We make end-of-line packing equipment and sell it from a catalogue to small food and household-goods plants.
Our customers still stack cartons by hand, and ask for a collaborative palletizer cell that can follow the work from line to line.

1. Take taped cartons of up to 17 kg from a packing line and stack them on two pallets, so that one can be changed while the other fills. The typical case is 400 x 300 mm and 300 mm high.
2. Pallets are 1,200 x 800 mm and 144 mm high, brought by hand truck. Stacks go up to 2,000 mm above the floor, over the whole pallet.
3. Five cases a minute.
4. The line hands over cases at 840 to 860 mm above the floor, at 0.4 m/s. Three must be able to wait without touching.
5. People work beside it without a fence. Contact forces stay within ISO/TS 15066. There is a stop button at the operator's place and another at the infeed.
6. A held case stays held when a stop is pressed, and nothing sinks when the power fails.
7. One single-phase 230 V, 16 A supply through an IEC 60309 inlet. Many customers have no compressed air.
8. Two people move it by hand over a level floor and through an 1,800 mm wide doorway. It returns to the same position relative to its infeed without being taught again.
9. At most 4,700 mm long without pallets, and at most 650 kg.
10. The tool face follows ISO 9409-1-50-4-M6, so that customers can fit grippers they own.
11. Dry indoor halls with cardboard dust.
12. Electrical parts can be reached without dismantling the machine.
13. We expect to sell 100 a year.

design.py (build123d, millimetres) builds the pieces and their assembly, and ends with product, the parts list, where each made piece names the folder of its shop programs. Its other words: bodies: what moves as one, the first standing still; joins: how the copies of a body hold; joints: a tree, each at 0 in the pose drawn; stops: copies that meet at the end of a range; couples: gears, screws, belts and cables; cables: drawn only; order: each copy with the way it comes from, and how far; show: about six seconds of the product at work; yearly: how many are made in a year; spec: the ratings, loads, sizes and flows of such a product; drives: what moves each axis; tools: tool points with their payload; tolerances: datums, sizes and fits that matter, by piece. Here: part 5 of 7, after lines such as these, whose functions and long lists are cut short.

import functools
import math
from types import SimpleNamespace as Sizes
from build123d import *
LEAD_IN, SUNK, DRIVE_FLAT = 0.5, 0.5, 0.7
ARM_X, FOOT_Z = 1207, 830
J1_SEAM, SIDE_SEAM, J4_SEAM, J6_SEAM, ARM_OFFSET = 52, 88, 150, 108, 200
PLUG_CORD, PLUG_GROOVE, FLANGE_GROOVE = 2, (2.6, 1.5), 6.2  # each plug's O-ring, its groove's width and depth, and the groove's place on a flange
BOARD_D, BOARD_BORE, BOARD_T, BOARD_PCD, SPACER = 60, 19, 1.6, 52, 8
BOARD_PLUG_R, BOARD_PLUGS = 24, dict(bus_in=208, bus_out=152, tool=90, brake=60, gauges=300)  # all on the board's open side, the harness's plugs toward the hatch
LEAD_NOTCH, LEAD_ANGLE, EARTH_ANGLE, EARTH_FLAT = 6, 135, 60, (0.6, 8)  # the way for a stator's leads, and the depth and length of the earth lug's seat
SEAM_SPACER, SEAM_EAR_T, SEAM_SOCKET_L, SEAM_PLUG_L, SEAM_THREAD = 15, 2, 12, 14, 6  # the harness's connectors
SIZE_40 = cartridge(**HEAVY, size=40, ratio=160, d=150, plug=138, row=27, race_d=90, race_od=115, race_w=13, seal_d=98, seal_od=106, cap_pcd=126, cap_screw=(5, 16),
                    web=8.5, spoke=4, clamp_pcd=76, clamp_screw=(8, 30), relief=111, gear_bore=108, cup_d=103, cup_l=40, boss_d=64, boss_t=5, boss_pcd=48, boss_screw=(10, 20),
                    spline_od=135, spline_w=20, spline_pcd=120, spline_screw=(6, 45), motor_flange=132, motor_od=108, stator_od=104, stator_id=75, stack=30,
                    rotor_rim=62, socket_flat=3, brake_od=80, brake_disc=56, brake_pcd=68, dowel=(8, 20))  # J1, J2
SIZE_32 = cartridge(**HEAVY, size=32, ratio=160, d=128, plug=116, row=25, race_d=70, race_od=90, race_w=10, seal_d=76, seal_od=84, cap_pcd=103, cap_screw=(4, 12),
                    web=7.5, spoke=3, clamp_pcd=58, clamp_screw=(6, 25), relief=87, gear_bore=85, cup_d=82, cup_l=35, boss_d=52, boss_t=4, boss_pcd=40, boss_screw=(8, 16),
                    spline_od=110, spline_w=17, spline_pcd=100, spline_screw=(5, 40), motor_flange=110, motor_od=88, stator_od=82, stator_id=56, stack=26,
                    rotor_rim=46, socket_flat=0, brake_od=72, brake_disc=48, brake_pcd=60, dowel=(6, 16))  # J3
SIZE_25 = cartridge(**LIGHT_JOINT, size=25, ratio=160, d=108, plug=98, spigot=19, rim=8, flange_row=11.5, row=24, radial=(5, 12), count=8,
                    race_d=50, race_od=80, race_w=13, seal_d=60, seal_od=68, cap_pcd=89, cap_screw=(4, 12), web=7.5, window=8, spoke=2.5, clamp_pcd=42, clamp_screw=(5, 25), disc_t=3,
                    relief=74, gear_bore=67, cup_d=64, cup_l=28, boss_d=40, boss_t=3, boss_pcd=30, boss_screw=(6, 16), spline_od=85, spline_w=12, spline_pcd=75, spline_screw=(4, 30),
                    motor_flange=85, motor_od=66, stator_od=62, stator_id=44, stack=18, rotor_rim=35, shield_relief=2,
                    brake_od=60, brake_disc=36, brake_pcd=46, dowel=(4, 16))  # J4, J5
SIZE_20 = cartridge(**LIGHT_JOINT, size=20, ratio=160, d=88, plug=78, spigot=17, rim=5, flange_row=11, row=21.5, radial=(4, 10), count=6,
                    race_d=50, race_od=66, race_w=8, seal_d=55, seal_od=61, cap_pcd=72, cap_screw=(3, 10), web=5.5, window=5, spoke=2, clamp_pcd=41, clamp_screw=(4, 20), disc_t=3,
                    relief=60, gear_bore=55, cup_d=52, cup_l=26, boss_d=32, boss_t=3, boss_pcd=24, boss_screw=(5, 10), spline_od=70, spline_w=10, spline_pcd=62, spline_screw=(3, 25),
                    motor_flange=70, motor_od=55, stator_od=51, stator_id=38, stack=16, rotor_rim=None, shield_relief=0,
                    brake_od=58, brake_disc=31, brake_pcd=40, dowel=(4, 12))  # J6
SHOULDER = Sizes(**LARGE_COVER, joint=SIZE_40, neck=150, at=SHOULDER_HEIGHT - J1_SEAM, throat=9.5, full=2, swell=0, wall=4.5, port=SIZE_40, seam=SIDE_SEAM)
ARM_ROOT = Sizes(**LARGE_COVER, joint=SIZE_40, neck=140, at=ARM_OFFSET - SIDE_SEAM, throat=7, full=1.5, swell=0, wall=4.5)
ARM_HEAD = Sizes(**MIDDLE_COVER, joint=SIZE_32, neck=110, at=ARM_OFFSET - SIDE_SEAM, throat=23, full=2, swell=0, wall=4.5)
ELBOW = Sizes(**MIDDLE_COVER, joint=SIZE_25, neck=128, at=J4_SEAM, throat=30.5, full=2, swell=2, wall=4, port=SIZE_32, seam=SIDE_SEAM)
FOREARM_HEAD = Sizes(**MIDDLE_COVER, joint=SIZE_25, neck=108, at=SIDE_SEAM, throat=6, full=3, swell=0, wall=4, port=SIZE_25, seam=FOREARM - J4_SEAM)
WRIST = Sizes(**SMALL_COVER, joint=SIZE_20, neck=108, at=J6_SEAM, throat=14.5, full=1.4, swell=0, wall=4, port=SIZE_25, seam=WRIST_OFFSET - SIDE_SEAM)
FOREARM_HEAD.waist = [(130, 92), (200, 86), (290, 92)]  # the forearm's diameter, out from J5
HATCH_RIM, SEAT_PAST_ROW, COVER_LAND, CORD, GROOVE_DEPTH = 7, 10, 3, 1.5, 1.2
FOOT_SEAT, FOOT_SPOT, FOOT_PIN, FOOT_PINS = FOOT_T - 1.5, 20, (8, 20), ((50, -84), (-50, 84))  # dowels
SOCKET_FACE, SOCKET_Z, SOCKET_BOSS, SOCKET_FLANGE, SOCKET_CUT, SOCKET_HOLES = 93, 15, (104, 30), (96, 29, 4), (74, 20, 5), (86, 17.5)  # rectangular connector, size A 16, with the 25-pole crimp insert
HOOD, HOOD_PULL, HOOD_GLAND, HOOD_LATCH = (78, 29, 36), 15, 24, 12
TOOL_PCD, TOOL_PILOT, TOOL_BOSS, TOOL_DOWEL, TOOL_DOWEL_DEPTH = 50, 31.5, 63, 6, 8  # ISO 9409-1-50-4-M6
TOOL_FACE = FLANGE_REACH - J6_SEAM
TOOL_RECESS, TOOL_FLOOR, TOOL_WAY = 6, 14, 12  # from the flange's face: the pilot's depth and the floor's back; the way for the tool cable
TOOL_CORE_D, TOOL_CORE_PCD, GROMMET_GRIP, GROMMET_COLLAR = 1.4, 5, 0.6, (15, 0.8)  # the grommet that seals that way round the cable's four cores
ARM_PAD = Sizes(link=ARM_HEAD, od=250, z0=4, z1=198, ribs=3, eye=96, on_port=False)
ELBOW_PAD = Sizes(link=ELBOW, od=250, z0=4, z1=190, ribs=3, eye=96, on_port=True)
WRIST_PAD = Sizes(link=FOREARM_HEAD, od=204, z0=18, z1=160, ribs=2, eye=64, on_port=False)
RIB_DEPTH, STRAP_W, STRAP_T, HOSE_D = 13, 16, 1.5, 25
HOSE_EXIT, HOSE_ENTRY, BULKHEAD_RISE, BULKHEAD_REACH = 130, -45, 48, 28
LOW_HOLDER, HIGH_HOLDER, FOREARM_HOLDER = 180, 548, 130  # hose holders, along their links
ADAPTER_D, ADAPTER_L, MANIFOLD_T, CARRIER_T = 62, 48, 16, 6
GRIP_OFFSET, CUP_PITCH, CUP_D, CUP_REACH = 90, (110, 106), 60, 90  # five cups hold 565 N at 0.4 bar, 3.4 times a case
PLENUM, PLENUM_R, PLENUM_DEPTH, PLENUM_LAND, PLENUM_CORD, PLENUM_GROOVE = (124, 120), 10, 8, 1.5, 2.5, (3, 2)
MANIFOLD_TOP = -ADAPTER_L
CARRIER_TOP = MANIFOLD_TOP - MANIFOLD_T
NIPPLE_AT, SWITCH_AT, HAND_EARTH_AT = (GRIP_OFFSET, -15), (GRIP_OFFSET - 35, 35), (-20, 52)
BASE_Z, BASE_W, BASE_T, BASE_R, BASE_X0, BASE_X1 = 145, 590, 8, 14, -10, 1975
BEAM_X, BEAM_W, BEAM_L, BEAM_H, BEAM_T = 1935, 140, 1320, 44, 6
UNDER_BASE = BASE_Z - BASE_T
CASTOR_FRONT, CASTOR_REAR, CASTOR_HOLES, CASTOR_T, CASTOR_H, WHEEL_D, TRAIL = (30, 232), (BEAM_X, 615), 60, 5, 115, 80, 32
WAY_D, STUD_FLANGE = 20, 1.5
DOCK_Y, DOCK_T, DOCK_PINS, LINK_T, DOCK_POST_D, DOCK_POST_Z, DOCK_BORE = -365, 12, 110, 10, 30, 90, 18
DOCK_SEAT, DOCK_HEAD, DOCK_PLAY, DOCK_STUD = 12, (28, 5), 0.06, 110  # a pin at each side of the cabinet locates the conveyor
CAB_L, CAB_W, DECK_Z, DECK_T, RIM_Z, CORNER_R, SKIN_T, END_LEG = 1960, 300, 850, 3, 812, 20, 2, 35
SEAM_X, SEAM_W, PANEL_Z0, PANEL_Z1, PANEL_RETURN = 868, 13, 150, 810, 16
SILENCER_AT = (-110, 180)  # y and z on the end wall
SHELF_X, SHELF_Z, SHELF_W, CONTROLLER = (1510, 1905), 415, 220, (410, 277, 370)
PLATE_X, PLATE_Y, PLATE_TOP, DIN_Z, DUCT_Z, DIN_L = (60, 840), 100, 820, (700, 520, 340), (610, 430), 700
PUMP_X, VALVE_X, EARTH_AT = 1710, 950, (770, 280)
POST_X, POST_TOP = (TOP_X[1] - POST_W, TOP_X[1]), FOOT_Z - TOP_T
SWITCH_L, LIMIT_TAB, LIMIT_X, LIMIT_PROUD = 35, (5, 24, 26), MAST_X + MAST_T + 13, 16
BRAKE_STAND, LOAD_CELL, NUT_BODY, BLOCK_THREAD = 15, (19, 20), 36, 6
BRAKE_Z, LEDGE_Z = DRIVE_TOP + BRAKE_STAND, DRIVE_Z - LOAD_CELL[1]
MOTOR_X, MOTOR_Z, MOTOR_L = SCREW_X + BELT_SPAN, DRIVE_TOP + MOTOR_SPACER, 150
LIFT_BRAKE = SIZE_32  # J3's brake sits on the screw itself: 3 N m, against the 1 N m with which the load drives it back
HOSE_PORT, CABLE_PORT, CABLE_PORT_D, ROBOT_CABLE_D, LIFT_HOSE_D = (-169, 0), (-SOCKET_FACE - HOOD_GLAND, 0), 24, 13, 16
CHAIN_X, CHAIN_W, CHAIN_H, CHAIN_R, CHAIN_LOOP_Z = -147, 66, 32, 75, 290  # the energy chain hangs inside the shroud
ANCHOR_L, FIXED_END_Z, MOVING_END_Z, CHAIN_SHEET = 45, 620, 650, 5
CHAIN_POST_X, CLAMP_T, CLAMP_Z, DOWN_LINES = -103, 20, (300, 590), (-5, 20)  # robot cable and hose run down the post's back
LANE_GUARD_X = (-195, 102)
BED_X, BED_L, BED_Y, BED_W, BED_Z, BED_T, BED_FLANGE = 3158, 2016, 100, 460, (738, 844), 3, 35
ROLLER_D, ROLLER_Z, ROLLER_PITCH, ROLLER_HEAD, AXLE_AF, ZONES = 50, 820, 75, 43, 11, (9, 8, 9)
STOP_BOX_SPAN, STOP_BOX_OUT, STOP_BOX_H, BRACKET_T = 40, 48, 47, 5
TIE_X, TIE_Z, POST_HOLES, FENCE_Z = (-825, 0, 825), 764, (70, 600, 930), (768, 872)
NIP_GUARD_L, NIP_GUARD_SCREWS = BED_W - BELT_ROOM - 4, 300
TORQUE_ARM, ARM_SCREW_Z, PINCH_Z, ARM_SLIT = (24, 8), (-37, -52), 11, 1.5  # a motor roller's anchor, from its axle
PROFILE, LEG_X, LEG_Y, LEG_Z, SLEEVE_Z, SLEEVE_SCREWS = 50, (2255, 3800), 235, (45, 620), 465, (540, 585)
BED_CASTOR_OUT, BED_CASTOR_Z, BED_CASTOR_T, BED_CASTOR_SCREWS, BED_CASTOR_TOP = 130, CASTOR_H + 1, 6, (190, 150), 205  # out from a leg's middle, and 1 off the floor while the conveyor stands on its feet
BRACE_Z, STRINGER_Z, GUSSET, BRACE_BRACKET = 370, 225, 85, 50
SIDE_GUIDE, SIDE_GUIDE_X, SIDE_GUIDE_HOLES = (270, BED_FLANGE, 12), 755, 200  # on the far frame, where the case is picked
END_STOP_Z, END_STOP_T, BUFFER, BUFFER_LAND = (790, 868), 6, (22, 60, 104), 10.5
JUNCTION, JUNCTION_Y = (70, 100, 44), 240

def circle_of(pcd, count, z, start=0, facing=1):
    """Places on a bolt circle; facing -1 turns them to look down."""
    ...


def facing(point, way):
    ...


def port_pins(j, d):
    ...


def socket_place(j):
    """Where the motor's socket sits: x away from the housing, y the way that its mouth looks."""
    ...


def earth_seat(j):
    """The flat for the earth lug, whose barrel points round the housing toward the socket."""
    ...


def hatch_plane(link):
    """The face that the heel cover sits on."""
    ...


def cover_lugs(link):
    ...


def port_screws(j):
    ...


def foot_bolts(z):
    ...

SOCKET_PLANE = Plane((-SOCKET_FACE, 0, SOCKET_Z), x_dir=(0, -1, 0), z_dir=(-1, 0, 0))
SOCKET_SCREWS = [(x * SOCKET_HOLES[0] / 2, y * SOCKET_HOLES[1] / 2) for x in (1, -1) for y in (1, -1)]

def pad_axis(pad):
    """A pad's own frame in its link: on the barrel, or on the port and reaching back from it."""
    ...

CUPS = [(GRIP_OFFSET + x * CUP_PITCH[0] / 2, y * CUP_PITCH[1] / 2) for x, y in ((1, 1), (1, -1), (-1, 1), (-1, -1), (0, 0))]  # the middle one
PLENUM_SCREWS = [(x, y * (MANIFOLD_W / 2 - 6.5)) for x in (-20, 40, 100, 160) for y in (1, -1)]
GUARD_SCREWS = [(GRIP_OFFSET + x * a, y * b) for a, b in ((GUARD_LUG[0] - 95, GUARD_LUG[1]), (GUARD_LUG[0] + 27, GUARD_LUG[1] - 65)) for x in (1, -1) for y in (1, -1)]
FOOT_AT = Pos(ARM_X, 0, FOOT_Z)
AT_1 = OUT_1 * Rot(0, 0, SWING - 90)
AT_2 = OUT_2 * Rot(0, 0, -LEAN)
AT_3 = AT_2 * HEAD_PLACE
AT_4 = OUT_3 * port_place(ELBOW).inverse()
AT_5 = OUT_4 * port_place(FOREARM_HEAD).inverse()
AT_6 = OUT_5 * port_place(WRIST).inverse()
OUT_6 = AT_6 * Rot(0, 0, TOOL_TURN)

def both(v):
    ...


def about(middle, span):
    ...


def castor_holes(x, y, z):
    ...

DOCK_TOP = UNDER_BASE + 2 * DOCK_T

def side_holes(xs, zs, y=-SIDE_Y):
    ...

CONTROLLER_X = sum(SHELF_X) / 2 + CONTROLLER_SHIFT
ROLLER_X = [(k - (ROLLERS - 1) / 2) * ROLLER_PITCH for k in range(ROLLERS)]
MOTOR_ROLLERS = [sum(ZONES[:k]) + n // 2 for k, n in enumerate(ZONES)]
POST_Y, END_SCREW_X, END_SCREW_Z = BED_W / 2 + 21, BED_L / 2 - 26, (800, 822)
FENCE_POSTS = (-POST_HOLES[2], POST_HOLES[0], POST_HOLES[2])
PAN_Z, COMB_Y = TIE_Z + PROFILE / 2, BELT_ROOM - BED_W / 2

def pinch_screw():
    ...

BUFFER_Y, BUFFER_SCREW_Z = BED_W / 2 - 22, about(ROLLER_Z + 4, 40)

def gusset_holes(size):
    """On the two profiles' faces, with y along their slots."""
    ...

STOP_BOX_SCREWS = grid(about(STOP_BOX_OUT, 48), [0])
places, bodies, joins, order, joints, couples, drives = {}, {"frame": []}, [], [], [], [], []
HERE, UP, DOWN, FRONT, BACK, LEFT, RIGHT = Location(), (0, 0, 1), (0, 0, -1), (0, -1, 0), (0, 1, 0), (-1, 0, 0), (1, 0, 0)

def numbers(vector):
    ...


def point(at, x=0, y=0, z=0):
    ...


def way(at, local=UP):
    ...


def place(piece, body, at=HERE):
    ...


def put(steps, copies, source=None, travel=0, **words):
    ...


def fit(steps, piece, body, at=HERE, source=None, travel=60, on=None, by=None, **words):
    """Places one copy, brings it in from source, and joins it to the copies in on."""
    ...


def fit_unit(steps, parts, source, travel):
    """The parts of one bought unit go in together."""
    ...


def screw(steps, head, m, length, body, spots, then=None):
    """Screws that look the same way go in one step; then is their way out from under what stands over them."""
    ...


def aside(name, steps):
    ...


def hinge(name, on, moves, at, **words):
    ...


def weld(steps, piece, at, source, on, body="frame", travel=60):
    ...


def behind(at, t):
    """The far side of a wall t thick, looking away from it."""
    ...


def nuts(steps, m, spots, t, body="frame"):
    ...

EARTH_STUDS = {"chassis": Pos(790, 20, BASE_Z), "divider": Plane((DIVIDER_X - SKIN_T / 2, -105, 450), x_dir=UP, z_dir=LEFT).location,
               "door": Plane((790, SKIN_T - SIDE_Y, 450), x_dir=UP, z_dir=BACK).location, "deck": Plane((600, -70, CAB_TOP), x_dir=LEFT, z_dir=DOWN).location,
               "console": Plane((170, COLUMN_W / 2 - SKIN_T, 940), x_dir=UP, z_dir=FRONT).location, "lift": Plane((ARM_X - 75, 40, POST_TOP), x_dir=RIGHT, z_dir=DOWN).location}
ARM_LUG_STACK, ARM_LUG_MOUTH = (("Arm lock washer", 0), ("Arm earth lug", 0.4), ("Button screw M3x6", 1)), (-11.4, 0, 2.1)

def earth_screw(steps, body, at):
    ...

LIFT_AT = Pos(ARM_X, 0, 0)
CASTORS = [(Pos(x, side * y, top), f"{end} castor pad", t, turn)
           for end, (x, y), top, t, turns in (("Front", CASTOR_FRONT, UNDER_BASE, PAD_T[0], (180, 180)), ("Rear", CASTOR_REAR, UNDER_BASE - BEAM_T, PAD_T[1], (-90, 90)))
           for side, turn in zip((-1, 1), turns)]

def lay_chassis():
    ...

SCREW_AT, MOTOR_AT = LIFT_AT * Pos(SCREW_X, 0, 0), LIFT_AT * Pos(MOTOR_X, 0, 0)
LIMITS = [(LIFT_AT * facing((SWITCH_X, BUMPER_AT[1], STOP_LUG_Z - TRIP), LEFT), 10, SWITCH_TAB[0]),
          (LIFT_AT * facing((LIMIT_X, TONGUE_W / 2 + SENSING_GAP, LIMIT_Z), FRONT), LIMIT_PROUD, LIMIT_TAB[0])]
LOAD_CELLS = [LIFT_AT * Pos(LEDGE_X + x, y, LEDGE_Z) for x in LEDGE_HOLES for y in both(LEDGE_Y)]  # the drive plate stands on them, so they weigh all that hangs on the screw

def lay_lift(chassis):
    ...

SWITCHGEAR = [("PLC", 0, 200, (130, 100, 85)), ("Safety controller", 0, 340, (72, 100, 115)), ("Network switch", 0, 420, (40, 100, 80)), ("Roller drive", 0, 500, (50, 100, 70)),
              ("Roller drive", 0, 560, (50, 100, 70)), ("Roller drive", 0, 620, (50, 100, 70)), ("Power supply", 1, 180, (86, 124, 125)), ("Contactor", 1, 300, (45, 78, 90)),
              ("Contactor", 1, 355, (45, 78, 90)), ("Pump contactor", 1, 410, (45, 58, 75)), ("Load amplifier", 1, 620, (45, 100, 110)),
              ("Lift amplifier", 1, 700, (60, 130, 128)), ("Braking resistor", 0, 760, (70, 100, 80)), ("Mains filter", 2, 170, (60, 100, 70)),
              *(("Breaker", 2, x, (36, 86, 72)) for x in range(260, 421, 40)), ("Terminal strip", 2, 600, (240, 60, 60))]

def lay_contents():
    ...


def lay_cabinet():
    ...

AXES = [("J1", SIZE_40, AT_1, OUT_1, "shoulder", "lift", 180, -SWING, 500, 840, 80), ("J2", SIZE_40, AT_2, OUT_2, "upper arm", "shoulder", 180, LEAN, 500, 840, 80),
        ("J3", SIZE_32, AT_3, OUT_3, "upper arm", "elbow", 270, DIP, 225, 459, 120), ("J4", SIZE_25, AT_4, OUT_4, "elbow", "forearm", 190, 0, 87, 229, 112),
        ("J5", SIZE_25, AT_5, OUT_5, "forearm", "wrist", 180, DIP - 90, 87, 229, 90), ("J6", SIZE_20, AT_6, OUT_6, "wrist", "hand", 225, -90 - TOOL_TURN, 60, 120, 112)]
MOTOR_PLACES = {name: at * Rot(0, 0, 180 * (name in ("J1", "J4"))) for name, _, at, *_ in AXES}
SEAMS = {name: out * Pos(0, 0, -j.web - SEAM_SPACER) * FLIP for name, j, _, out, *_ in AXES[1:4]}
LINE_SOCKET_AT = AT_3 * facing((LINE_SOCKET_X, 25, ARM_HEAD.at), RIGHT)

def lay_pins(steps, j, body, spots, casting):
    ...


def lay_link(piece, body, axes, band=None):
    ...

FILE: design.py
def lay_gripper():
    steps, at = [], OUT_6 * Pos(0, 0, -TOOL_FACE)
    top, lid = at * Pos(0, 0, CARRIER_TOP), at * Pos(0, 0, MANIFOLD_TOP)
    fit(steps, "Manifold", "hand", top)
    fit(steps, "Plenum seal", "hand", top * Pos(0, 0, PLENUM_GROOVE[1] / 2), DOWN, 10)
    fit(steps, "Cup carrier", "hand", top, DOWN, 20)
    screw(steps, "Cap", 4, 22, "hand", [lid * Pos(x, y, 0) for x, y in PLENUM_SCREWS])
    for turn in (0, 180):
        fit(steps, "Gripper guard", "hand", top * Pos(GRIP_OFFSET, 0, 0) * Rot(0, 0, turn), UP, 90)
    screw(steps, "Button", 4, 10, "hand", [top * Pos(x, y, 4) for x, y in GUARD_SCREWS])
    # A flow valve shuts off each outer cup that a small case leaves uncovered. The middle cup has none, so that the vacuum switch still tells when no case is held
    *outer, middle = [top * Pos(x, y, -CARRIER_T) for x, y in CUPS]
    put(steps, [*(place("Flow valve", "hand", seat) for seat in outer), place("Cup stem", "hand", middle)], DOWN, 20)
    put(steps, [place("Suction cup", "hand", seat) for seat in (*outer, middle)], DOWN, 20)
    fit(steps, "Hose elbow", "hand", NIPPLE, UP, 20)
    fit(steps, "Vacuum switch", "hand", lid * Pos(*SWITCH_AT, 0), UP, 20)
    earth_screw(steps, "hand", HAND_EARTH)
    fit(order, "Tool grommet", "hand", at, DOWN, 20, "Tool flange-1", "press")
    fit(order, "Dowel", "hand", at * Pos(TOOL_PCD / 2, 0, -6), DOWN, 20, "Tool flange-1", "press")
    fit(order, "Gripper adapter", "hand", at, DOWN, 20)
    put(order, aside("gripper", steps), DOWN, 30)
    screw(order, "Cap", 6, 80, "hand", [top * p for p in circle_of(TOOL_PCD, 4, -CARRIER_T, 45, facing=-1)])


def holder_place(at, link, x, angle):
    return at * Plane((x, 0, link.at), x_dir=(0, 0, 1), z_dir=(1, 0, 0)).location * Rot(0, 0, angle)


# piece, link, its place, the link's diameter there, how far out the eye stands, and its swivel
HOLDERS = [("Low hose holder", "upper arm", holder_place(AT_2, ARM_ROOT, LOW_HOLDER, -160), 130.8, 90, -55), ("High hose holder", "upper arm", holder_place(AT_2, ARM_ROOT, HIGH_HOLDER, -140), 111.2, 100, -90),
           ("Forearm hose holder", "forearm", holder_place(AT_5, FOREARM_HEAD, FOREARM_HOLDER, -115), 92.6, 160, 180)]
CORNERS = [("Shoulder", SHOULDER, AT_1, "shoulder"), ("Arm root", ARM_ROOT, AT_2, "upper arm"), ("Arm head", ARM_HEAD, AT_3, "upper arm"), ("Elbow", ELBOW, AT_4, "elbow"),
           ("Forearm", FOREARM_HEAD, AT_5, "forearm"), ("Wrist", WRIST, AT_6, "wrist")]
SOCKET_AT = FOOT_AT * SOCKET_PLANE.location
NIPPLE = OUT_6 * Pos(*NIPPLE_AT, MANIFOLD_TOP - TOOL_FACE) * Rot(0, 0, HOSE_ENTRY)
HAND_EARTH = OUT_6 * Pos(*HAND_EARTH_AT, MANIFOLD_TOP - TOOL_FACE) * Rot(0, 0, 180)
BULKHEAD_AT = FOOT_AT * Pos(*HOSE_PORT, 0) * Rot(0, 0, HOSE_EXIT)


def lay_arm():
    for x, y in FOOT_PINS:
        fit(order, "Foot dowel", "lift", FOOT_AT * Pos(x, y, -FOOT_PIN[1] / 2), UP, 50, "Adapter plate-1", "press")
    foot = []  # the socket's insert, on J1's length of the harness, is drawn out through the window and screwed into its housing
    fit(foot, "Foot", "lift", FOOT_AT)
    fit(foot, "Foot seal", "lift", FOOT_AT * Pos(0, 0, PLUG_GROOVE[1] / 2), DOWN, 10)  # grease keeps it in its groove until the foot is down
    socket = fit(foot, "Base socket", "lift", SOCKET_AT, LEFT, 30)
    screw(foot, "Cap", 3, 10, "lift", [SOCKET_AT * Pos(x, y, SOCKET_FLANGE[2]) for x, y in SOCKET_SCREWS])
    put(order, aside("foot", foot), UP, 40)
    screw(order, "Cap", 10, 25, "lift", [FOOT_AT * p for p in foot_bolts(FOOT_SEAT)])
    links = [(lay_link("Shoulder", "shoulder", AXES[:1], "Base ring"), "Foot-1", UP), (lay_link("Upper arm", "upper arm", AXES[1:3]), "Shoulder-1", UP),
             (lay_link("Elbow", "elbow", AXES[3:4]), "Elbow-1", DOWN), (lay_link("Forearm", "forearm", AXES[4:5]), "Forearm-1", DOWN),
             (lay_link("Wrist", "wrist", AXES[5:], "Wrist ring"), "Wrist-1", DOWN), ([place("Tool flange", "hand", OUT_6)], "Tool flange-1", DOWN)]
    for (copies, casting, source), (_, j, _, out, _, output, *_) in zip(links, AXES):
        put(order, copies, way(out, source), 60)
        lay_pins(order, j, output, [out * p for p in port_pins(j, j.d - 2 * SUNK)], casting)
        screw(order, "Sunk", *j.radial, output, [out * p for p in port_screws(j)])
    fit(order, "Robot plug", "lift", SOCKET_AT, on=socket, by="snap", path=[[-HOOD_PULL - 1, 0, 0], [0, 0, 60]])
    fit(order, "Bulkhead elbow", "lift", BULKHEAD_AT, UP, 30)
    for name, link, at, body in CORNERS:
        seat = at * hatch_plane(link).location
        fit(order, f"O-ring {link.hatch + 5}", body, seat * Pos(0, 0, -GROOVE_DEPTH / 2), way(seat), 15)
        fit(order, f"{name} cover", body, seat, way(seat), 20)
        screw(order, "Button", link.screw, 10, body, [at * p * Pos(0, 0, COVER_LAND) for p in cover_lugs(link)])
    lay_gripper()
    for name, pad, at, body in (("Arm", ARM_PAD, AT_3, "upper arm"), ("Elbow", ELBOW_PAD, AT_4, "elbow"), ("Wrist", WRIST_PAD, AT_5, "forearm")):
        halves = [fit(order, f"{name} pad {half}", body, at, way(at, source), 90) for half, source in (("left", BACK), ("right", FRONT))]
        fit(order, "Wrist strap" if pad is WRIST_PAD else "Elbow strap", body, at * pad_axis(pad), on=halves, by="tie", in_place="tied")
    for piece, body, at, *_ in HOLDERS:
        fit(order, piece, body, at, on=f"{body.capitalize()}-1", by="tie", in_place="tied")


# ---------------------------------------------------------------- conveyor
BED_AT = Pos(BED_X, BED_Y, 0)
FAR_BED = BED_AT * Rot(0, 0, 180)
EYES = [FAR_BED * Pos(x, -POST_Y, BED_Z[1]) * Rot(0, 0, 180) for x in (POST_HOLES[2], POST_HOLES[1], POST_HOLES[0], -POST_HOLES[1])]  # the first sees the case at the end stop
JUNCTION_AT = Pos(BED_X + TIE_X[0], JUNCTION_Y, TIE_Z - PROFILE / 2) * Rot(0, 180, 0)
STOP_BOX_AT = FAR_BED * Pos(-POST_HOLES[2], -POST_Y, BED_Z[1]) * Rot(0, 0, -90)


def leg_place(x, side):
    return Pos(x, BED_Y + side * LEG_Y, 0) * Rot(0, 0, 90 + 90 * side)


def lay_conveyor():
    sides = []
    for name, side, at in (("near frame", -1, BED_AT), ("far frame", 1, FAR_BED)):
        steps = []
        frame = fit(steps, "Bed frame", "frame", at)
        for x in LEG_X:
            weld(steps, "Leg sleeve", leg_place(x, side), DOWN, frame)
        if side < 0:
            weld(steps, "Belt pan", at, BACK, frame)
        sides.append(aside(name, steps))
    steps = []
    put(steps, sides[0])
    across = lambda x, z: Pos(BED_X + x, BED_Y, z) * Rot(-90, 0, 0)
    axles, tubes = [], []
    for k, x in enumerate(ROLLER_X):
        name, kind = f"roller {k + 1}", "Motor roller" if k in MOTOR_ROLLERS else "Roller"
        unit = fit_unit(steps, [(f"{kind} axle", "frame", across(x, ROLLER_Z)), (f"{kind} tube", name, across(x, ROLLER_Z))], BACK, 30)
        axles.append(unit[0])
        tubes.append(unit[1])
        hinge(name, "frame", name, Pos(BED_X + x, BED_Y, ROLLER_Z) * Rot(90, 0, 0))
        if k in MOTOR_ROLLERS:
            drives.append({"joint": name, "by": unit, "rated": 2, "peak": 5, "speed": 920, "brake": False})  # 0.4 m/s
    for zone, motor in enumerate(MOTOR_ROLLERS):
        first = sum(ZONES[:zone])
        for k in sorted(range(first, first + ZONES[zone] - 1), key=lambda k: abs(k + 0.5 - motor)):
            belt = fit(steps, "Roller belt", "frame", across(ROLLER_X[k], ROLLER_Z) * Pos(0, 0, 7 + 10 * (k % 2) - BED_W / 2), in_place="threaded")  # stretched over the heads
            driver, driven = (k, k + 1) if k >= motor else (k + 1, k)
            couples.append({"follows": f"roller {driven + 1}", "drive": f"roller {driver + 1}", "between": [tubes[driven], tubes[driver]], "belt": belt})
    for k, x in enumerate(TIE_X, 1):
        tie, top = [], BED_AT * Pos(x, (BED_W - NIP_GUARD_L) / 2 - 1, PAN_Z)
        spots = [top * Pos(0, y, 0) for y in about(0, NIP_GUARD_SCREWS)]
        fit(tie, "Bed tie", "frame", across(x, TIE_Z))
        for at, source in zip(spots, (FRONT, BACK)):
            fit(tie, "Slot nut", "frame", at, source, 120)
        fit(tie, "Nip guard", "frame", top * Rot(90, 0, 0), UP, 20)
        screw(tie, "Sunk", 6, 40, "frame", [at * Pos(0, 0, ROLLER_Z - PAN_Z) for at in spots])
        put(steps, aside(f"bed tie {k}", tie), DOWN, 110)
    lug = JUNCTION_AT * Pos(0, -JUNCTION[1] / 2 - 11, 0)
    fit(steps, "Slot nut", "frame", lug, BACK, 170)
    put(steps, sides[1], BACK, 30)
    for k in MOTOR_ROLLERS:
        at = FAR_BED * Pos(-ROLLER_X[k], -BED_W / 2 - BED_T, ROLLER_Z) * Rot(90, 0, 0)
        fit(steps, "Torque arm", "frame", at, BACK, 45, axles[k], "clamp")
        screw(steps, "Button", 6, 10, "frame", [behind(at * Pos(0, z, 0), BED_T) for z in ARM_SCREW_Z], then=(0, 0, -80))
        screw(steps, "Cap", 4, 20, "frame", [at * pinch_screw()], then=(0, 50, 0))
    fit(steps, "Junction box", "frame", JUNCTION_AT, DOWN, 20)
    screw(steps, "Button", 6, 14, "frame", [lug * Pos(0, 0, 3)])
    fit(steps, "End stop", "frame", BED_AT, LEFT, 60)
    for at in (BED_AT, FAR_BED):
        screw(steps, "Button", 8, 20, "frame", [at * p for p in side_holes(TIE_X, [TIE_Z], -BED_W / 2 - BED_T)])
    screw(steps, "Button", 6, 10, "frame", [BED_AT * facing((-END_SCREW_X, y, z), (0, y, 0)) for y in both(BED_W / 2 + BED_T) for z in END_SCREW_Z])
    for side in (-1, 1):
        at = BED_AT * Plane((-BED_L / 2, side * BUFFER_Y, sum(BUFFER_SCREW_Z) / 2), x_dir=(0, side, 0), z_dir=LEFT).location
        fit(steps, "Corner buffer", "frame", at, LEFT, 30)
    seats = [BED_AT * facing((-BED_L / 2 - BUFFER_LAND, y, z), LEFT) for y in both(BUFFER_Y) for z in BUFFER_SCREW_Z]
    put(steps, [place("Washer M6", "frame", at) for at in seats], LEFT, 20)
    screw(steps, "Button", 6, 18, "frame", [at * Pos(0, 0, 1.6) for at in seats])
    posts = [BED_AT * Pos(x, -POST_Y, BED_Z[1]) for x in FENCE_POSTS]
    put(steps, [place("Fence post", "frame", at) for at in posts], UP, 20)
    nuts(steps, 6, posts, BED_T)
    fit(steps, "Fence", "frame", BED_AT, UP, 120)
    screw(steps, "Button", 6, 12, "frame", [BED_AT * Pos(x, -POST_Y, FENCE_Z[1]) for x in FENCE_POSTS])
    put(steps, [place("Photo eye", "frame", at) for at in EYES], UP, 20)
    screw(steps, "Button", 6, 12, "frame", [at * Pos(0, 0, 3) for at in EYES])
    fit(steps, "Stop bracket", "frame", STOP_BOX_AT, UP, 20)
    holes = [STOP_BOX_AT * Pos(0, y, 0) for y in about(0, STOP_BOX_SPAN)]
    screw(steps, "Button", 6, 14, "frame", [at * Pos(0, 0, BRACKET_T) for at in holes])
    guide = FAR_BED * Pos(SIDE_GUIDE_X, 0, BED_Z[1])
    guide_holes = [guide * Pos(x, -POST_Y, 0) for x in about(0, SIDE_GUIDE_HOLES)]
    fit(steps, "Side guide", "frame", guide, UP, 20)
    put(steps, [place("Washer M6", "frame", at * Pos(0, 0, SIDE_GUIDE[2])) for at in guide_holes], UP, 20)
    screw(steps, "Button", 6, 25, "frame", [at * Pos(0, 0, SIDE_GUIDE[2] + 1.6) for at in guide_holes])
    nuts(steps, 6, EYES + holes + guide_holes, BED_T)
    box = STOP_BOX_AT * Pos(0, 0, BRACKET_T)
    fit_unit(steps, [("Stop box", "frame", box), ("Stop box mushroom", "frame", box * Pos(STOP_BOX_OUT, 0, STOP_BOX_H))], UP, 20)
    screw(steps, "Button", 4, 12, "frame", [STOP_BOX_AT * facing(p, DOWN) for p in STOP_BOX_SCREWS])
    bed = aside("roller bed", steps)

    steps = []
    legs = [leg_place(x, side) for side in (1, -1) for x in LEG_X]
    far = BED_Y + LEG_Y
    fit(steps, "Far leg", "frame", legs[0])
    stringer = Pos(sum(LEG_X) / 2, far, STRINGER_Z) * Rot(0, 90, 0)
    fit(steps, "Stringer", "frame", stringer, RIGHT, 30)
    gusset = Pos(LEG_X[1] - PROFILE / 2, far, STRINGER_Z + PROFILE / 2) * Rot(0, 0, 180)
    on_stringer, on_leg = (gusset * at for at in gusset_holes(GUSSET))
    fit(steps, "Slot nut", "frame", on_stringer, RIGHT, 90)
    fit(steps, "Far leg", "frame", legs[1], RIGHT, 30)
    screw(steps, "Cap", 8, 70, "frame", [facing((x + side * PROFILE / 2, far, STRINGER_Z), (side, 0, 0)) for x, side in zip(LEG_X, (-1, 1))])
    fit(steps, "Slot nut", "frame", on_leg, UP, 340)
    fit(steps, "Gusset", "frame", gusset, (-1, 0, 1), 30)
    screw(steps, "Button", 6, 18, "frame", [at * Pos(0, 0, 6) for at in (on_stringer, on_leg)])
    brackets = [at * Plane((0, PROFILE / 2, BRACE_Z - PROFILE / 2), x_dir=BACK, z_dir=DOWN).location for at in legs]
    under, beside = ([at * hole for at in brackets] for hole in gusset_holes(BRACE_BRACKET))
    for k, x in enumerate(LEG_X):
        brace = []
        fit(brace, "Leg brace", "frame", Pos(x, BED_Y, BRACE_Z) * Rot(90, 0, 0))
        for at, source in zip(under[k::2], (BACK, FRONT)):
            fit(brace, "Slot nut", "frame", at, source, 50)
        put(steps, aside(f"leg brace {k + 1}", brace), FRONT, 30)
    put(steps, [place("Near leg", "frame", at) for at in legs[2:]], FRONT, 30)
    screw(steps, "Cap", 8, 70, "frame", [at * facing((0, -PROFILE / 2, BRACE_Z), FRONT) for at in legs])
    put(steps, [place("Slot nut", "frame", at) for at in beside], DOWN, BRACE_Z)
    put(steps, [place("Brace bracket", "frame", at) for at in brackets], DOWN, 30)
    screw(steps, "Button", 6, 18, "frame", [at * Pos(0, 0, 6) for at in under + beside])
    arms = [[at * Pos(0, -PROFILE / 2, z) * Rot(90, 0, 0) for at in legs] for z in BED_CASTOR_SCREWS]
    for row in arms:
        put(steps, [place("Slot nut", "frame", at) for at in row], DOWN, 200)
    for at in legs:
        fit(steps, "Castor bracket", "frame", at, way(at, FRONT), 30)
    screw(steps, "Button", 6, 18, "frame", [at * Pos(0, 0, BED_CASTOR_T) for row in arms for at in row])
    bed_castors = [Pos(x, BED_Y + side * (LEG_Y + BED_CASTOR_OUT), BED_CASTOR_Z) for side in (1, -1) for x in LEG_X]
    for k, at in enumerate(bed_castors, len(CASTORS) + 1):
        axle = at * Pos(TRAIL, 0, WHEEL_D / 2 - CASTOR_H) * Rot(90, 0, 0)
        fit_unit(steps, [("Castor plate", "frame", at), ("Castor fork", "frame", at), ("Castor wheel", f"castor wheel {k}", axle)], DOWN, 130)
        hinge(f"castor wheel {k}", "frame", f"castor wheel {k}", axle)
        holes = [at * facing(p, DOWN) for p in castor_holes(0, 0, -CASTOR_T)]
        screw(steps, "Button", 8, 20, "frame", holes, then=(0, 0, -120))
        nuts(steps, 8, holes, CASTOR_T + BED_CASTOR_T)
    link = []
    plate = fit(link, "Dock link", "frame", Pos(BEAM_X, 0, LEG_Z[0]))
    for y in both(DOCK_Y):
        weld(link, "Dock post", Pos(BEAM_X, y, 0), UP, plate)
    put(steps, aside("dock link", link), DOWN, 30)
    for at in legs:
        foot = []
        fit(foot, "Leg foot", "frame", at)
        fit(foot, "Nut M8", "frame", at * Pos(0, 0, LEG_Z[0] - LINK_T * (at is legs[0] or at is legs[2])) * Rot(180, 0, 0), UP, 50)
        put(steps, aside(f"leg foot {len(places['Leg foot'])}", foot), DOWN, 80)
    clamps = [[at * Pos(0, -PROFILE / 2, z) * Rot(90, 0, 0) for at in legs] for z in SLEEVE_SCREWS]
    for row in clamps:
        put(steps, [place("Slot nut", "frame", at) for at in row], UP, 110)
    put(steps, bed, UP, 200)
    screw(steps, "Button", 6, 14, "frame", [at * Pos(0, 0, BED_T) for row in clamps for at in row])
    conveyor = aside("conveyor", steps)

    for y in both(DOCK_Y):
        for k, piece in enumerate(("Dock base", "Dock plate")):
            fit(order, piece, "frame", Pos(BEAM_X, y, UNDER_BASE + (k + 0.5) * DOCK_T) * Rot(180 * (y > 0), 0, 0) * Pos(0, 0, -DOCK_T / 2), UP, 40)
        holes = [Pos(BEAM_X, v, DOCK_TOP) for v in about(y, DOCK_PINS)]
        screw(order, "Button", 8, 40, "frame", holes)
        nuts(order, 8, holes, 2 * DOCK_T + BEAM_T)
    put(order, conveyor, RIGHT, 200)
    for y in both(DOCK_Y):
        fit(order, "Dock pin", "frame", Pos(BEAM_X, y, DOCK_TOP), UP, 100)
        fit(order, "Dock lever", "frame", Pos(BEAM_X, y, DOCK_TOP + DOCK_HEAD[1]), UP, DOCK_STUD + 10)


lift_stops = lay_lift(lay_chassis())
lay_contents()
lay_cabinet()
lay_arm()
lay_conveyor()
order.sort(key=lambda step: "group" not in step)


# ================================================================ cables and hoses
# Supply rails
#   230 V 16 A   mains inlet > isolator > filter > breakers 1 to 3
#                earth: inlet > terminal strip > one wire each to mounting plate, chassis, cabinet, door, deck, console and lift; a core in each 230 V and motor cable
#                in the arm each motor's earth core goes on from its socket to a screw of its own in the motor housing, which is bolted bare to its gear housing and link;
#                J6's goes on through the tube to the gripper, and the base socket's earth contact bonds the foot. No bearing carries the earth
#   230 V 10 A   breaker 1 > two safety contactors in series > the six amplifiers in the arm controller (200 V motors, 325 V link) and the lift amplifier
#   230 V 4 A    breaker 2 > pump contactor > vacuum pump
#   230 V 4 A    breaker 3 > power supply, and the arm controller's own control supply; both stay on in a stop
#   24 V 6 A     power supply > breaker 4 > PLC, safety controller, switch, load amplifier, the lift amplifier's control supply with both lift brakes (1.1 A),
#                and through the terminal strip console, valves, sensors and fan: 4 A in all
#   24 V 13 A    power supply > breaker 5 > the third poles of both contactors > the three roller drives
#   24 V 2 A     arm controller > joint bus: the six joint boards and their brakes, which lift one after another and are held at half voltage (1.2 A)
#   3.6 V        the arm controller's back-up cell > joint bus: each joint's turn counter, while the cell is switched off
# Drivers and inputs
#   J1 to J3 motors (12 A peak, 16 A plugs), J4 to J6 motors (5 A peak, 8 A plugs): arm controller > robot cable > base socket > seam connectors > each motor's plug
#   the base socket carries 18 phases and 5 bus lines on its 25 poles of 10 A rms, 250 V rms. J1 and J2 draw most: at 1.24 N m/A, 3.6 A rms at the rated and 6 at the peak torque;
#   the amplifiers' limit, 12 A at the crest, is 8.5 A rms, and they give 200 V rms
#   brakes, motor and output encoders, torque gauges: each joint's own board, on the bus (24 V, back-up, RS-485) that runs from board to board
#   torque: two bridges, converters and processors in each joint; either can drop the brake, and the arm controller stops when they disagree
#   vacuum switch: tool cable > the 24 V input of J6's board;  valves, fan, lift limit switches, pallet sensors, buttons and light strips: PLC
#   lift motor, its brake and encoder, and the screw's brake: lift amplifier, which closes both brakes when the load's torque goes missing (a broken belt)
#   braking resistor: the lift amplifier's chopper, when the lift goes down or brakes. It stands on the highest DIN rail, by the outlet filter; its thermal switch stops the cell through the safety controller
#   motor rollers: one roller drive each, through the conduit and the junction box;  touch panel: Ethernet switch
#   lift force: four load cells under the drive plate, crosswise in two channels > load amplifier > safety controller; they are tared before each move
#   both stop buttons: safety controller. Its stop is of category 1 (IEC 60204-1): it drops the enable of all three roller drives,
#   arm and lift ramp down within 0.5 s (62 N sideways on a case that friction holds with 200), and only then do brakes close and both contactors open; the vacuum stays
# Contact stop (ISO/TS 15066, power and force limiting). It takes no ramp: 50 N on the arm's torque flanges or 60 N on the lift's cells halts arm and lift within 10 ms
#   and their braking distance, under power (category 2), and backs them off 20 mm the way they came. The brakes stay lifted, and the arm can be pushed away
#   safely limited speeds, from both encoders of each joint and the lift amplifier:
#     tool 1000 mm/s in the open: braked at 8 m/s2 (136 N on the case, 315 N m at J1), it stands after 73 mm
#     tool 60 mm/s within 40 mm of rollers, pallet or stack: it stands after 0.8 mm, so a hand (75 N/mm) bears 112 N of the 140 allowed
#     lift 120 mm/s, braked at 2 m/s2; going down, 80 mm/s once the upper arm is within 500 of the deck (a chest, 25 N/mm: 120 N), and 20 mm/s within 300 (a head, 150 N/mm: 105 N of 130)
cables = []
CONDUIT = [(2127, 5, 485), (2255, 62, 428), (2350, 75, 335), (2375, 50, 205), (2365, 95, 70), (2440, 195, 65), (2465, 175, 215), (2410, 105, 420), (2345, 130, 630)]
BUS_D, GAUGE_LEAD_D = 3, 1.8
BEND = 3.5  # a cable's bend radius, in diameters


def rounded(d, route):
    """Follows a route of (body, point) corners, and rounds each; a bare point lies on the frame."""
    route = [(stop[0], Vector(stop[1])) if len(stop) == 2 else ("frame", Vector(stop)) for stop in (tuple(stop) for stop in route)]
    legs = [b - a for (_, a), (_, b) in zip(route, route[1:])]
    wanted = [0, *(BEND * d * math.tan(math.radians(a.get_angle(b)) / 2) for a, b in zip(legs, legs[1:])), 0]
    shares = [min(1, leg.length / max(wanted[k] + wanted[k + 1], 0.001)) for k, leg in enumerate(legs)]
    through = []
    for k, (body, corner) in enumerate(route):
        cut = wanted[k] * min(shares[max(k - 1, 0):k + 1])
        before, after = legs[max(k - 1, 0)].normalized(), legs[min(k, len(legs) - 1)].normalized()
        for spot, heading in ((corner - before * cut, before), (corner + after * cut, after)):
            if not through or (spot - Vector(through[-1][1])).length > 0.5:
                through.append([body, numbers(spot), numbers(heading)])
    return through


def cable(d, route, finish="black rubber"):
    cables.append({"d": d, "finish": finish, "through": rounded(d, route)})


def through_chain(d, finish, x, head, tail):
    """A line that comes down from the lift along head, rolls round the energy chain's loop at x, and leads on from the fixed end along tail."""
    moving, fixed = (point(LIFT_AT, x, y, CHAIN_LOOP_Z) for y in both(CHAIN_R))
    bottom = ["frame", numbers(point(LIFT_AT, x, 0, CHAIN_LOOP_Z - CHAIN_R)), FRONT]
    cables.append({"d": d, "finish": finish, "through": [*rounded(d, [*head, ("lift", moving)]), bottom, *rounded(d, [fixed, *tail])]})


def hanging(d, stops):
    """A hose that swings freely through (body, point) stops; a third item fixes its heading there."""
    spots = [Vector(stop[1]) for stop in stops]
    headings = [Vector(stop[2]) if len(stop) == 3 else (spots[k] - spots[k - 1]).normalized() + (spots[k + 1] - spots[k]).normalized() for k, stop in enumerate(stops)]
    cables.append({"d": d, "finish": "black rubber", "through": [[stop[0], numbers(spot), numbers(heading.normalized())] for stop, spot, heading in zip(stops, spots, headings)]})


def lane(trunk, r, angle):
    """The route that runs beside a trunk, r from its middle."""
    ways = [(b - a).normalized() for (_, a), (_, b) in zip(trunk, trunk[1:])]
    side, route = Plane((0, 0, 0), z_dir=ways[0]).x_dir.rotate(Axis((0, 0, 0), ways[0]), angle) * r, []
    for (body, spot), before, after in zip(trunk, [ways[0], *ways], [*ways, ways[-1]]):
        mitre = side - before * (side.dot(before + after) / before.dot(before + after))
        route.append((body, spot + mitre))
        side = mitre - after * mitre.dot(after)
    return route


def on(body, at, *spots):
    return [(body, point(at, *spot)) for spot in spots]


def round_axis(r, angle, z):
    return (r * math.cos(math.radians(angle)), r * math.sin(math.radians(angle)), z)

def wire_arm():
    big, mid, small = SIZE_40, SIZE_32, SIZE_25
    trunk = [*on("lift", FOOT_AT, (14 - SOCKET_FACE, 0, SOCKET_Z), (0, 0, SOCKET_Z), (0, 0, J1_SEAM - big.web)),
             *on("shoulder", AT_1, (0, 0, big.end), (0, 0, SHOULDER.at), (SIDE_SEAM - big.web, 0, SHOULDER.at)),
             *on("upper arm", AT_2, (0, 0, big.end - 6), (0, 0, big.end + 17), (45, 0, big.end + 17), (130, 0, ARM_ROOT.at)),
             *on("upper arm", AT_3, (150, 0, ARM_HEAD.at), (45, 0, mid.end + 12), (0, 0, mid.end + 12), (0, 0, mid.end - 6)),
             *on("elbow", AT_4, (SIDE_SEAM - mid.web, 0, ELBOW.at), (0, 0, ELBOW.at), (0, 0, small.end)),
             *on("forearm", AT_5, (FOREARM_HEAD.seam - small.web, 0, SIDE_SEAM), (130, 0, SIDE_SEAM), (40, 0, small.end + 10), (0, 0, small.end + 10), (0, 0, small.end - 6)),
             *on("wrist", AT_6, (WRIST.seam - small.web, 0, WRIST.at))]
    tubes = (3, 6, 13, 16, 21)  # the trunk's corner in each joint's tube
    outer, inner = 4.8, 2.2  # the lanes of the thick and the thin cables
    high, low, lowest = 26, 21, 17  # how far above a board they turn

    def from_lug(body, at, run):
        x, y, z = ARM_LUG_MOUTH
        return on(body, at, (x, y, z), (x - run, y, z))

    def plug(k, which, *heights):
        name, j, _, _, case, *_ = AXES[k]
        return on(case, MOTOR_PLACES[name], *(round_axis(BOARD_PLUG_R, BOARD_PLUGS[which], j.board_0 + BOARD_T + z) for z in heights))

    def in_tube(k, route, z, body=None):
        """The point of a lane through joint k at the depth z."""
        _, _, at, _, case, *_ = AXES[k]
        spot = route[tubes[k]][1]
        return [(body or case, spot + way(at) * (z - way(at).dot(spot - at.position)))]

    def over(k, route, height):
        return in_tube(k, route, AXES[k][1].board_0 + BOARD_T + height)

    def plugged(d, route, finish):
        """Ends a cable at each connector that its route passes, and starts another behind it."""
        length, run = SEAM_SOCKET_L + SEAM_PLUG_L, route[:1]
        for (_, start), (body, end) in zip(route, route[1:]):
            for at in (*SEAMS.values(), LINE_SOCKET_AT):
                a, b = (Plane(at).to_local_coords(spot) for spot in (start, end))
                if max(math.hypot(p.X, p.Y) for p in (a, b)) < 2 * outer and min(a.Z, b.Z) < 0 and max(a.Z, b.Z) > length:
                    near, far = on(body if a.Z > 0 else run[-1][0], at, *((a.X, a.Y, z) for z in sorted((0, length), key=lambda z: abs(z - a.Z))))
                    cable(d, [*run, near], finish)
                    run = [far]
            run.append((body, end))
        cable(d, run, finish)

    def past_plug(k, route, by):
        return in_tube(k, route, -AXES[k][1].web - SEAM_SPACER - SEAM_SOCKET_L - SEAM_PLUG_L - by, AXES[k][5])

    # each motor's cable: its diameter, its lane, where it leaves the trunk, and its way round the brake
    motors = [(4, outer, 135, 4, [(-8, -52, 172), (-22, -54, 128)]), (4, outer, 45, 7, [(0, -44, 152), (-20, -52, 127)]), (4, outer, 225, 11, [(60, -34, 112), (-12, -46, 113)]),
              (3, inner, 0, 15, [(-4, -38, 124), (-14, -41, 96)]), (3, inner, 90, 19, [(55, -30, 90), (-12, -42, 93)]), (3, inner, 180, 23, [(44, -2, 107), (21, -31, 92), (-10, -36, 86)])]
    for k, ((name, j, _, _, case, *_), (d, r, angle, leaves, tail)) in enumerate(zip(AXES, motors)):
        back, (size, length, x) = MOTOR_PLACES[name], j.socket
        seat, route = back * socket_place(j) * Pos(x + size / 2, 0, size / 2 + 0.5), lane(trunk, r, angle)
        run = route[:leaves] + (over(k, route, high) if k < 2 else past_plug(2, route, 12) if name == "J4" else [])
        if k > 2:
            run[10:11] = on("upper arm", LINE_SOCKET_AT, *(round_axis(2 * inner, 120 * k, z) for z in (60, -25)))
        plugged(d, run + on(case, back, *tail) + on(case, seat, (0, length + 3.5 * d, 0), (0, length, 0)), "orange rubber")
        clear, level, notch = j.motor_od / 2 + 6 + j.socket_flat, j.wall_1 + size / 2 + 0.5, j.wall_1 - 2.5
        behind_socket = on(case, seat, (0, -length - 7, 0), (0, -length, 0))
        leads = on(case, back, *(round_axis(r, LEAD_ANGLE, z) for r, z in ((j.lead_r, j.stator_1), (j.lead_r, notch), (clear, notch)))) + behind_socket
        for turn, finish in ((0, "brown rubber"), (120, "black rubber"), (240, "grey rubber")):
            cable(1.4, lane(leads, 0.85, turn), finish)
        cable(1.4, from_lug(case, back * earth_seat(j), 7) + on(case, back, round_axis(clear + 1, LEAD_ANGLE - 20, level + 3), round_axis(clear, LEAD_ANGLE + 5, level + 3))
              + on(case, seat, (0, -length - 7, 2.3), (0, -length, 2.3)), "green rubber")

    bus, far = lane(trunk, inner, 270), lane(trunk, inner, 90)
    runs = [bus[:3] + over(0, bus, high),
            plug(0, "bus_out", 0, 40) + past_plug(1, bus, 14) + bus[5:6] + over(1, bus, low),
            plug(1, "bus_out", 0, low) + on("upper arm", AT_2, (10, 22, big.end + 9), (60, 14, big.end + 4)) + bus[9:11] + on("upper arm", AT_3, (45, -14, mid.end + 5), (5, -16, mid.end + 5)),
            plug(2, "bus_out", 0, lowest + 1) + over(2, bus, lowest + 1) + bus[14:15] + past_plug(2, bus, 10),
            plug(3, "bus_out", 0, low) + over(3, bus, low) + bus[17:19] + on("forearm", AT_5, (45, -12, small.end + 4), (5, -11, small.end + 4)),
            plug(4, "bus_out", 0, lowest - 1) + over(4, far, lowest - 1) + far[22:] + on("wrist", AT_6, (42, 0, WRIST.at), (25, -10, SIZE_20.end + 12))]
    for k, (run, height) in enumerate(zip(runs, (high, low, lowest, high, lowest - 3, low))):
        plugged(BUS_D, run + plug(k, "bus_in", height, 0), "grey rubber")

    tool, side = OUT_6 * Pos(0, 0, -TOOL_FACE), 9 - ADAPTER_L
    top = SIZE_20.board_0 + BOARD_T + high
    cores = plug(5, "tool", 0, high) + on("wrist", AT_6, (0, 1.5, top), (0, 1.5, 0))
    cores += on("hand", tool, (0, 0, 0), (0, 0, side), (0, 48, side), (25, 48, side), (SWITCH_AT[0] - 7.5, SWITCH_AT[1] + 5, side))

    def core(angle):
        """One core's lane, which swings out to the nearest hole of the tool flange's grommet."""
        route = lane(cores, 1, angle)
        hole = min(circle_of(TOOL_CORE_PCD, 4, 0), key=lambda at: (point(tool * at) - route[4][1]).length)
        return route[:4] + on("hand", tool * hole, (0, 0, TOOL_FLOOR + 4), (0, 0, 0)) + route[5:]

    for angle, finish in ((0, "brown rubber"), (90, "blue rubber"), (180, "black rubber")):
        cable(TOOL_CORE_D, core(angle), finish)
    rise = from_lug("wrist", AT_6 * earth_seat(SIZE_20), 6) + on("wrist", AT_6, round_axis(35, 100, SIZE_20.wall_1 + 12), round_axis(35, 100, top))  # crimped in one lug with the motor's earth
    cable(TOOL_CORE_D, rise + core(270)[2:7] + on("hand", tool, (0, 40, side)) + from_lug("hand", HAND_EARTH, 8)[::-1], "green rubber")
    for k, (name, j, at, out, case, output, *_) in enumerate(AXES):
        angle, edge, behind_web = BOARD_PLUGS["brake"], BOARD_D / 2 + 2.5, -j.web - 9
        spots = [round_axis(r, angle, z) for r, z in ((j.brake_od / 2 - 3, j.brake_1), (j.brake_od / 2 - 3, j.brake_1 + 4), (edge, j.board_0 - 1), (edge, j.board_0 + BOARD_T + 11))]
        cable(1.2, on(case, MOTOR_PLACES[name], *spots) + plug(k, "brake", 11, 0), "red rubber")
        free = lane(trunk, *((outer, 315) if j.frame == "large" else (inner, 0)))
        way_up = (on(output, at, (0, -2.5, behind_web), (0, -2.5, 0)) + on(case, at, (0, -2.5, j.end + 6)) if name == "J6"
                  else in_tube(k, free, behind_web, output) + in_tube(k, free, 0, output) + over(k, free, lowest))
        cable(GAUGE_LEAD_D, on(output, out, (j.window_r, 0, -j.web - 0.8), (j.window_r - 3, 0, behind_web)) + way_up + plug(k, "gauges", lowest, 0), "white rubber")


def lay_hose():
    # The outside hose has slack for palletizing only: the program keeps J1, J4 and J6 inside their full ranges
    eyes = [(body, point(at, reach), way(at * Rot(swivel, 0, 0))) for _, body, at, _, reach, swivel in HOLDERS]
    spans = [[("lift", (1025, 195, 890)), ("lift", (1135, 255, 980)), ("shoulder", (1205, 175, 1100)), ("shoulder", (1272, 70, 1135)), ("upper arm", (1318, -25, 1158))],
             [("upper arm", spot) for spot in ((1318, -75, 1355), (1365, 120, 1440), (1490, 135, 1468), (1552, 52, 1500))],
             [("upper arm", (1505, -128, 1650)), ("upper arm", (1528, -100, 1750)), ("elbow", (1570, 62, 1872)), ("elbow", (1722, 138, 1818)), ("forearm", (1905, 135, 1718))],
             [("wrist", (2300, 45, 1628)), ("wrist", (2372, -45, 1568)), ("hand", (2400, -92, 1452)), ("hand", (2368, -58, 1322))]]
    ends = [*eyes, ("hand", point(NIPPLE, 28, 0, HOSE_D / 2 + 3), way(NIPPLE, LEFT))]
    hanging(HOSE_D, [("lift", point(BULKHEAD_AT, BULKHEAD_REACH, 0, BULKHEAD_RISE), way(BULKHEAD_AT, RIGHT)), *(stop for span, end in zip(spans, ends) for stop in (*span, end))])
    cable(19, [(VALVE_X, -55, 180), (VALVE_X, -127, 180), (1440, -127, 180), (1497, 0, BASE_Z + 112), (PUMP_X - 150, 0, BASE_Z + 112)], "blue rubber")
    y, z = SILENCER_AT
    cable(12, [(PUMP_X + 110, -62, BASE_Z + 112), (PUMP_X + 110, -127, BASE_Z + 112), (PUMP_X + 150, -127, z + 20), (SHELF_X[1], -122, z), (CAB_L - 30, y, z), (CAB_L - 12, y, z)], "blue rubber")


FRONT_LANE, REAR_LANE, TERMINAL_Y = -125, 124, PLATE_Y - 40
CONTROLLER_END = CONTROLLER_X - CONTROLLER[0] / 2


def terminal(piece, copy=0, side=1, shift=0, to=None):
    """A module's terminal on its upper or lower face, and the way out from it: to its duct, or to the height given."""
    _, rail, x, (_, height, _) = [module for module in SWITCHGEAR if module[0] == piece][copy]
    return [(x + shift, TERMINAL_Y, z) for z in (DIN_Z[rail] + side * height / 2, to or DIN_Z[rail] + side * (DIN_Z[0] - DUCT_Z[0]))]


def field(shift, z, y):
    """From the terminal strip's lower face, forward and through the divider's lower window."""
    start = terminal("Terminal strip", 0, -1, shift, z)
    return [*start, (start[1][0], y, z), (SEAM_X + 35, y, z)]


def wire_lift():
    """Hose, robot cable and earth wire lie side by side in the energy chain, 17 or more from the shroud, and pass under its edge at the floor."""
    def down(port, x):
        return on("lift", LIFT_AT, port, (*port[:2], POST_TOP - 35), (x, CHAIN_R, MOVING_END_Z + ANCHOR_L + 15))

    def across(x, top, *spots):
        return [point(LIFT_AT, *spot) for spot in ((x, -CHAIN_R, top), (*spots[0][:2], top), *spots)]

    hose, wire, power, back, floor = CHAIN_X - 12, CHAIN_X + 1, CHAIN_X + 12, CHAIN_POST_X + CLAMP_T / 2, BASE_Z + 20
    for x in about(CHAIN_X, CHAIN_W - 12):  # of the chain, only its two side bands are drawn
        through_chain(10, "black plastic", x, on("lift", LIFT_AT, (x, CHAIN_R, MOVING_END_Z)), [point(LIFT_AT, x, -CHAIN_R, FIXED_END_Z)])
    through_chain(LIFT_HOSE_D, "blue rubber", hose, down((*HOSE_PORT, POST_TOP), hose), [*across(hose, 750, (back, DOWN_LINES[1], floor)), (VALVE_X + 30, DOWN_LINES[1], floor)])
    gland, y = FOOT_Z + SOCKET_Z - HOOD[1] / 2 - 10, REAR_LANE + 11
    through_chain(ROBOT_CABLE_D, "orange rubber", power, down((*CABLE_PORT, gland), power),
                  [*across(power, 712, (back, DOWN_LINES[0], 275), (-70, DOWN_LINES[0], 225), (-70, DOWN_LINES[0], floor), (-70, y, floor), (-70, y, 620)), (1400, y, 620), (CONTROLLER_END, 110, 620)])
    lug = on("lift", EARTH_STUDS["lift"], (-19, 0, STUD_FLANGE + 3.4), (-45, 0, STUD_FLANGE + 3.4))
    through_chain(4, "green rubber", wire, lug + on("lift", LIFT_AT, (wire, 55, 780), (wire, CHAIN_R, MOVING_END_Z + ANCHOR_L + 15)),
                  [*across(wire, 688, (CHAIN_POST_X + 3, -45, BASE_Z + 5), (CHAIN_POST_X + 3, 18, BASE_Z + 5), (-210, 18, BASE_Z + 5), (-210, -15, 262)), *field(62, 262, -15)[::-1]])
    x = ARM_X + MOTOR_X
    cable(8, [*terminal("Lift amplifier", 0, -1, 15, 390), (900, TERMINAL_Y, 370), (985, REAR_LANE, 340), (x, REAR_LANE, 340), (x, 0, 400), (x, 0, MOTOR_Z - MOTOR_L)], "orange rubber")
    brake = [point(SCREW_AT, *spot, BRAKE_Z + 10) for spot in ((50, 104), (30, 74), *(round_axis(r, 60, 0)[:2] for r in (56, LIFT_BRAKE.brake_od / 2)))]
    cable(4, [*terminal("Lift amplifier", 0, -1, 26, 402), (900, TERMINAL_Y, 383), (985, REAR_LANE, 355), (brake[0].X, REAR_LANE, 355), (brake[0].X, brake[0].Y, 400), *brake], "red rubber")
    low, high = (point(at, z=-SWITCH_L) for at, *_ in LIMITS)
    cable(4, [*field(55, 285, 30), (940, 80, 285), (980, REAR_LANE, 285), (1440, REAR_LANE, 285), (1440, high.Y + 14, 330), (high.X, high.Y + 14, 440), (high.X, high.Y + 14, high.Z), high], "grey rubber")
    for k, at in enumerate(LOAD_CELLS):
        cell, x, z = point(at, z=LOAD_CELL[1] / 2), 1448 + 4 * k, 298 + 5 * k
        side = math.copysign(1, cell.Y)
        y = side * (54 + 4 * k)
        cable(3, [*terminal("Load amplifier", 0, -1, 5 * k, 405), (740, 28 + 4 * k, 392), (900, 28 + 4 * k, 330), (985, REAR_LANE, z), (x, REAR_LANE, z), (x, y, z), (x, y, cell.Z),
                  (cell.X, y, cell.Z), (cell.X, cell.Y - side * LOAD_CELL[0] / 2, cell.Z)], "grey rubber")
    x = ARM_X + LANE_GUARD_X[1] + 14
    cable(4, [*field(25, 270, 35), (940, 80, 270), (980, REAR_LANE, 270), (x, REAR_LANE, 270), (x, REAR_LANE, low.Z), (x, low.Y, low.Z), low], "grey rubber")
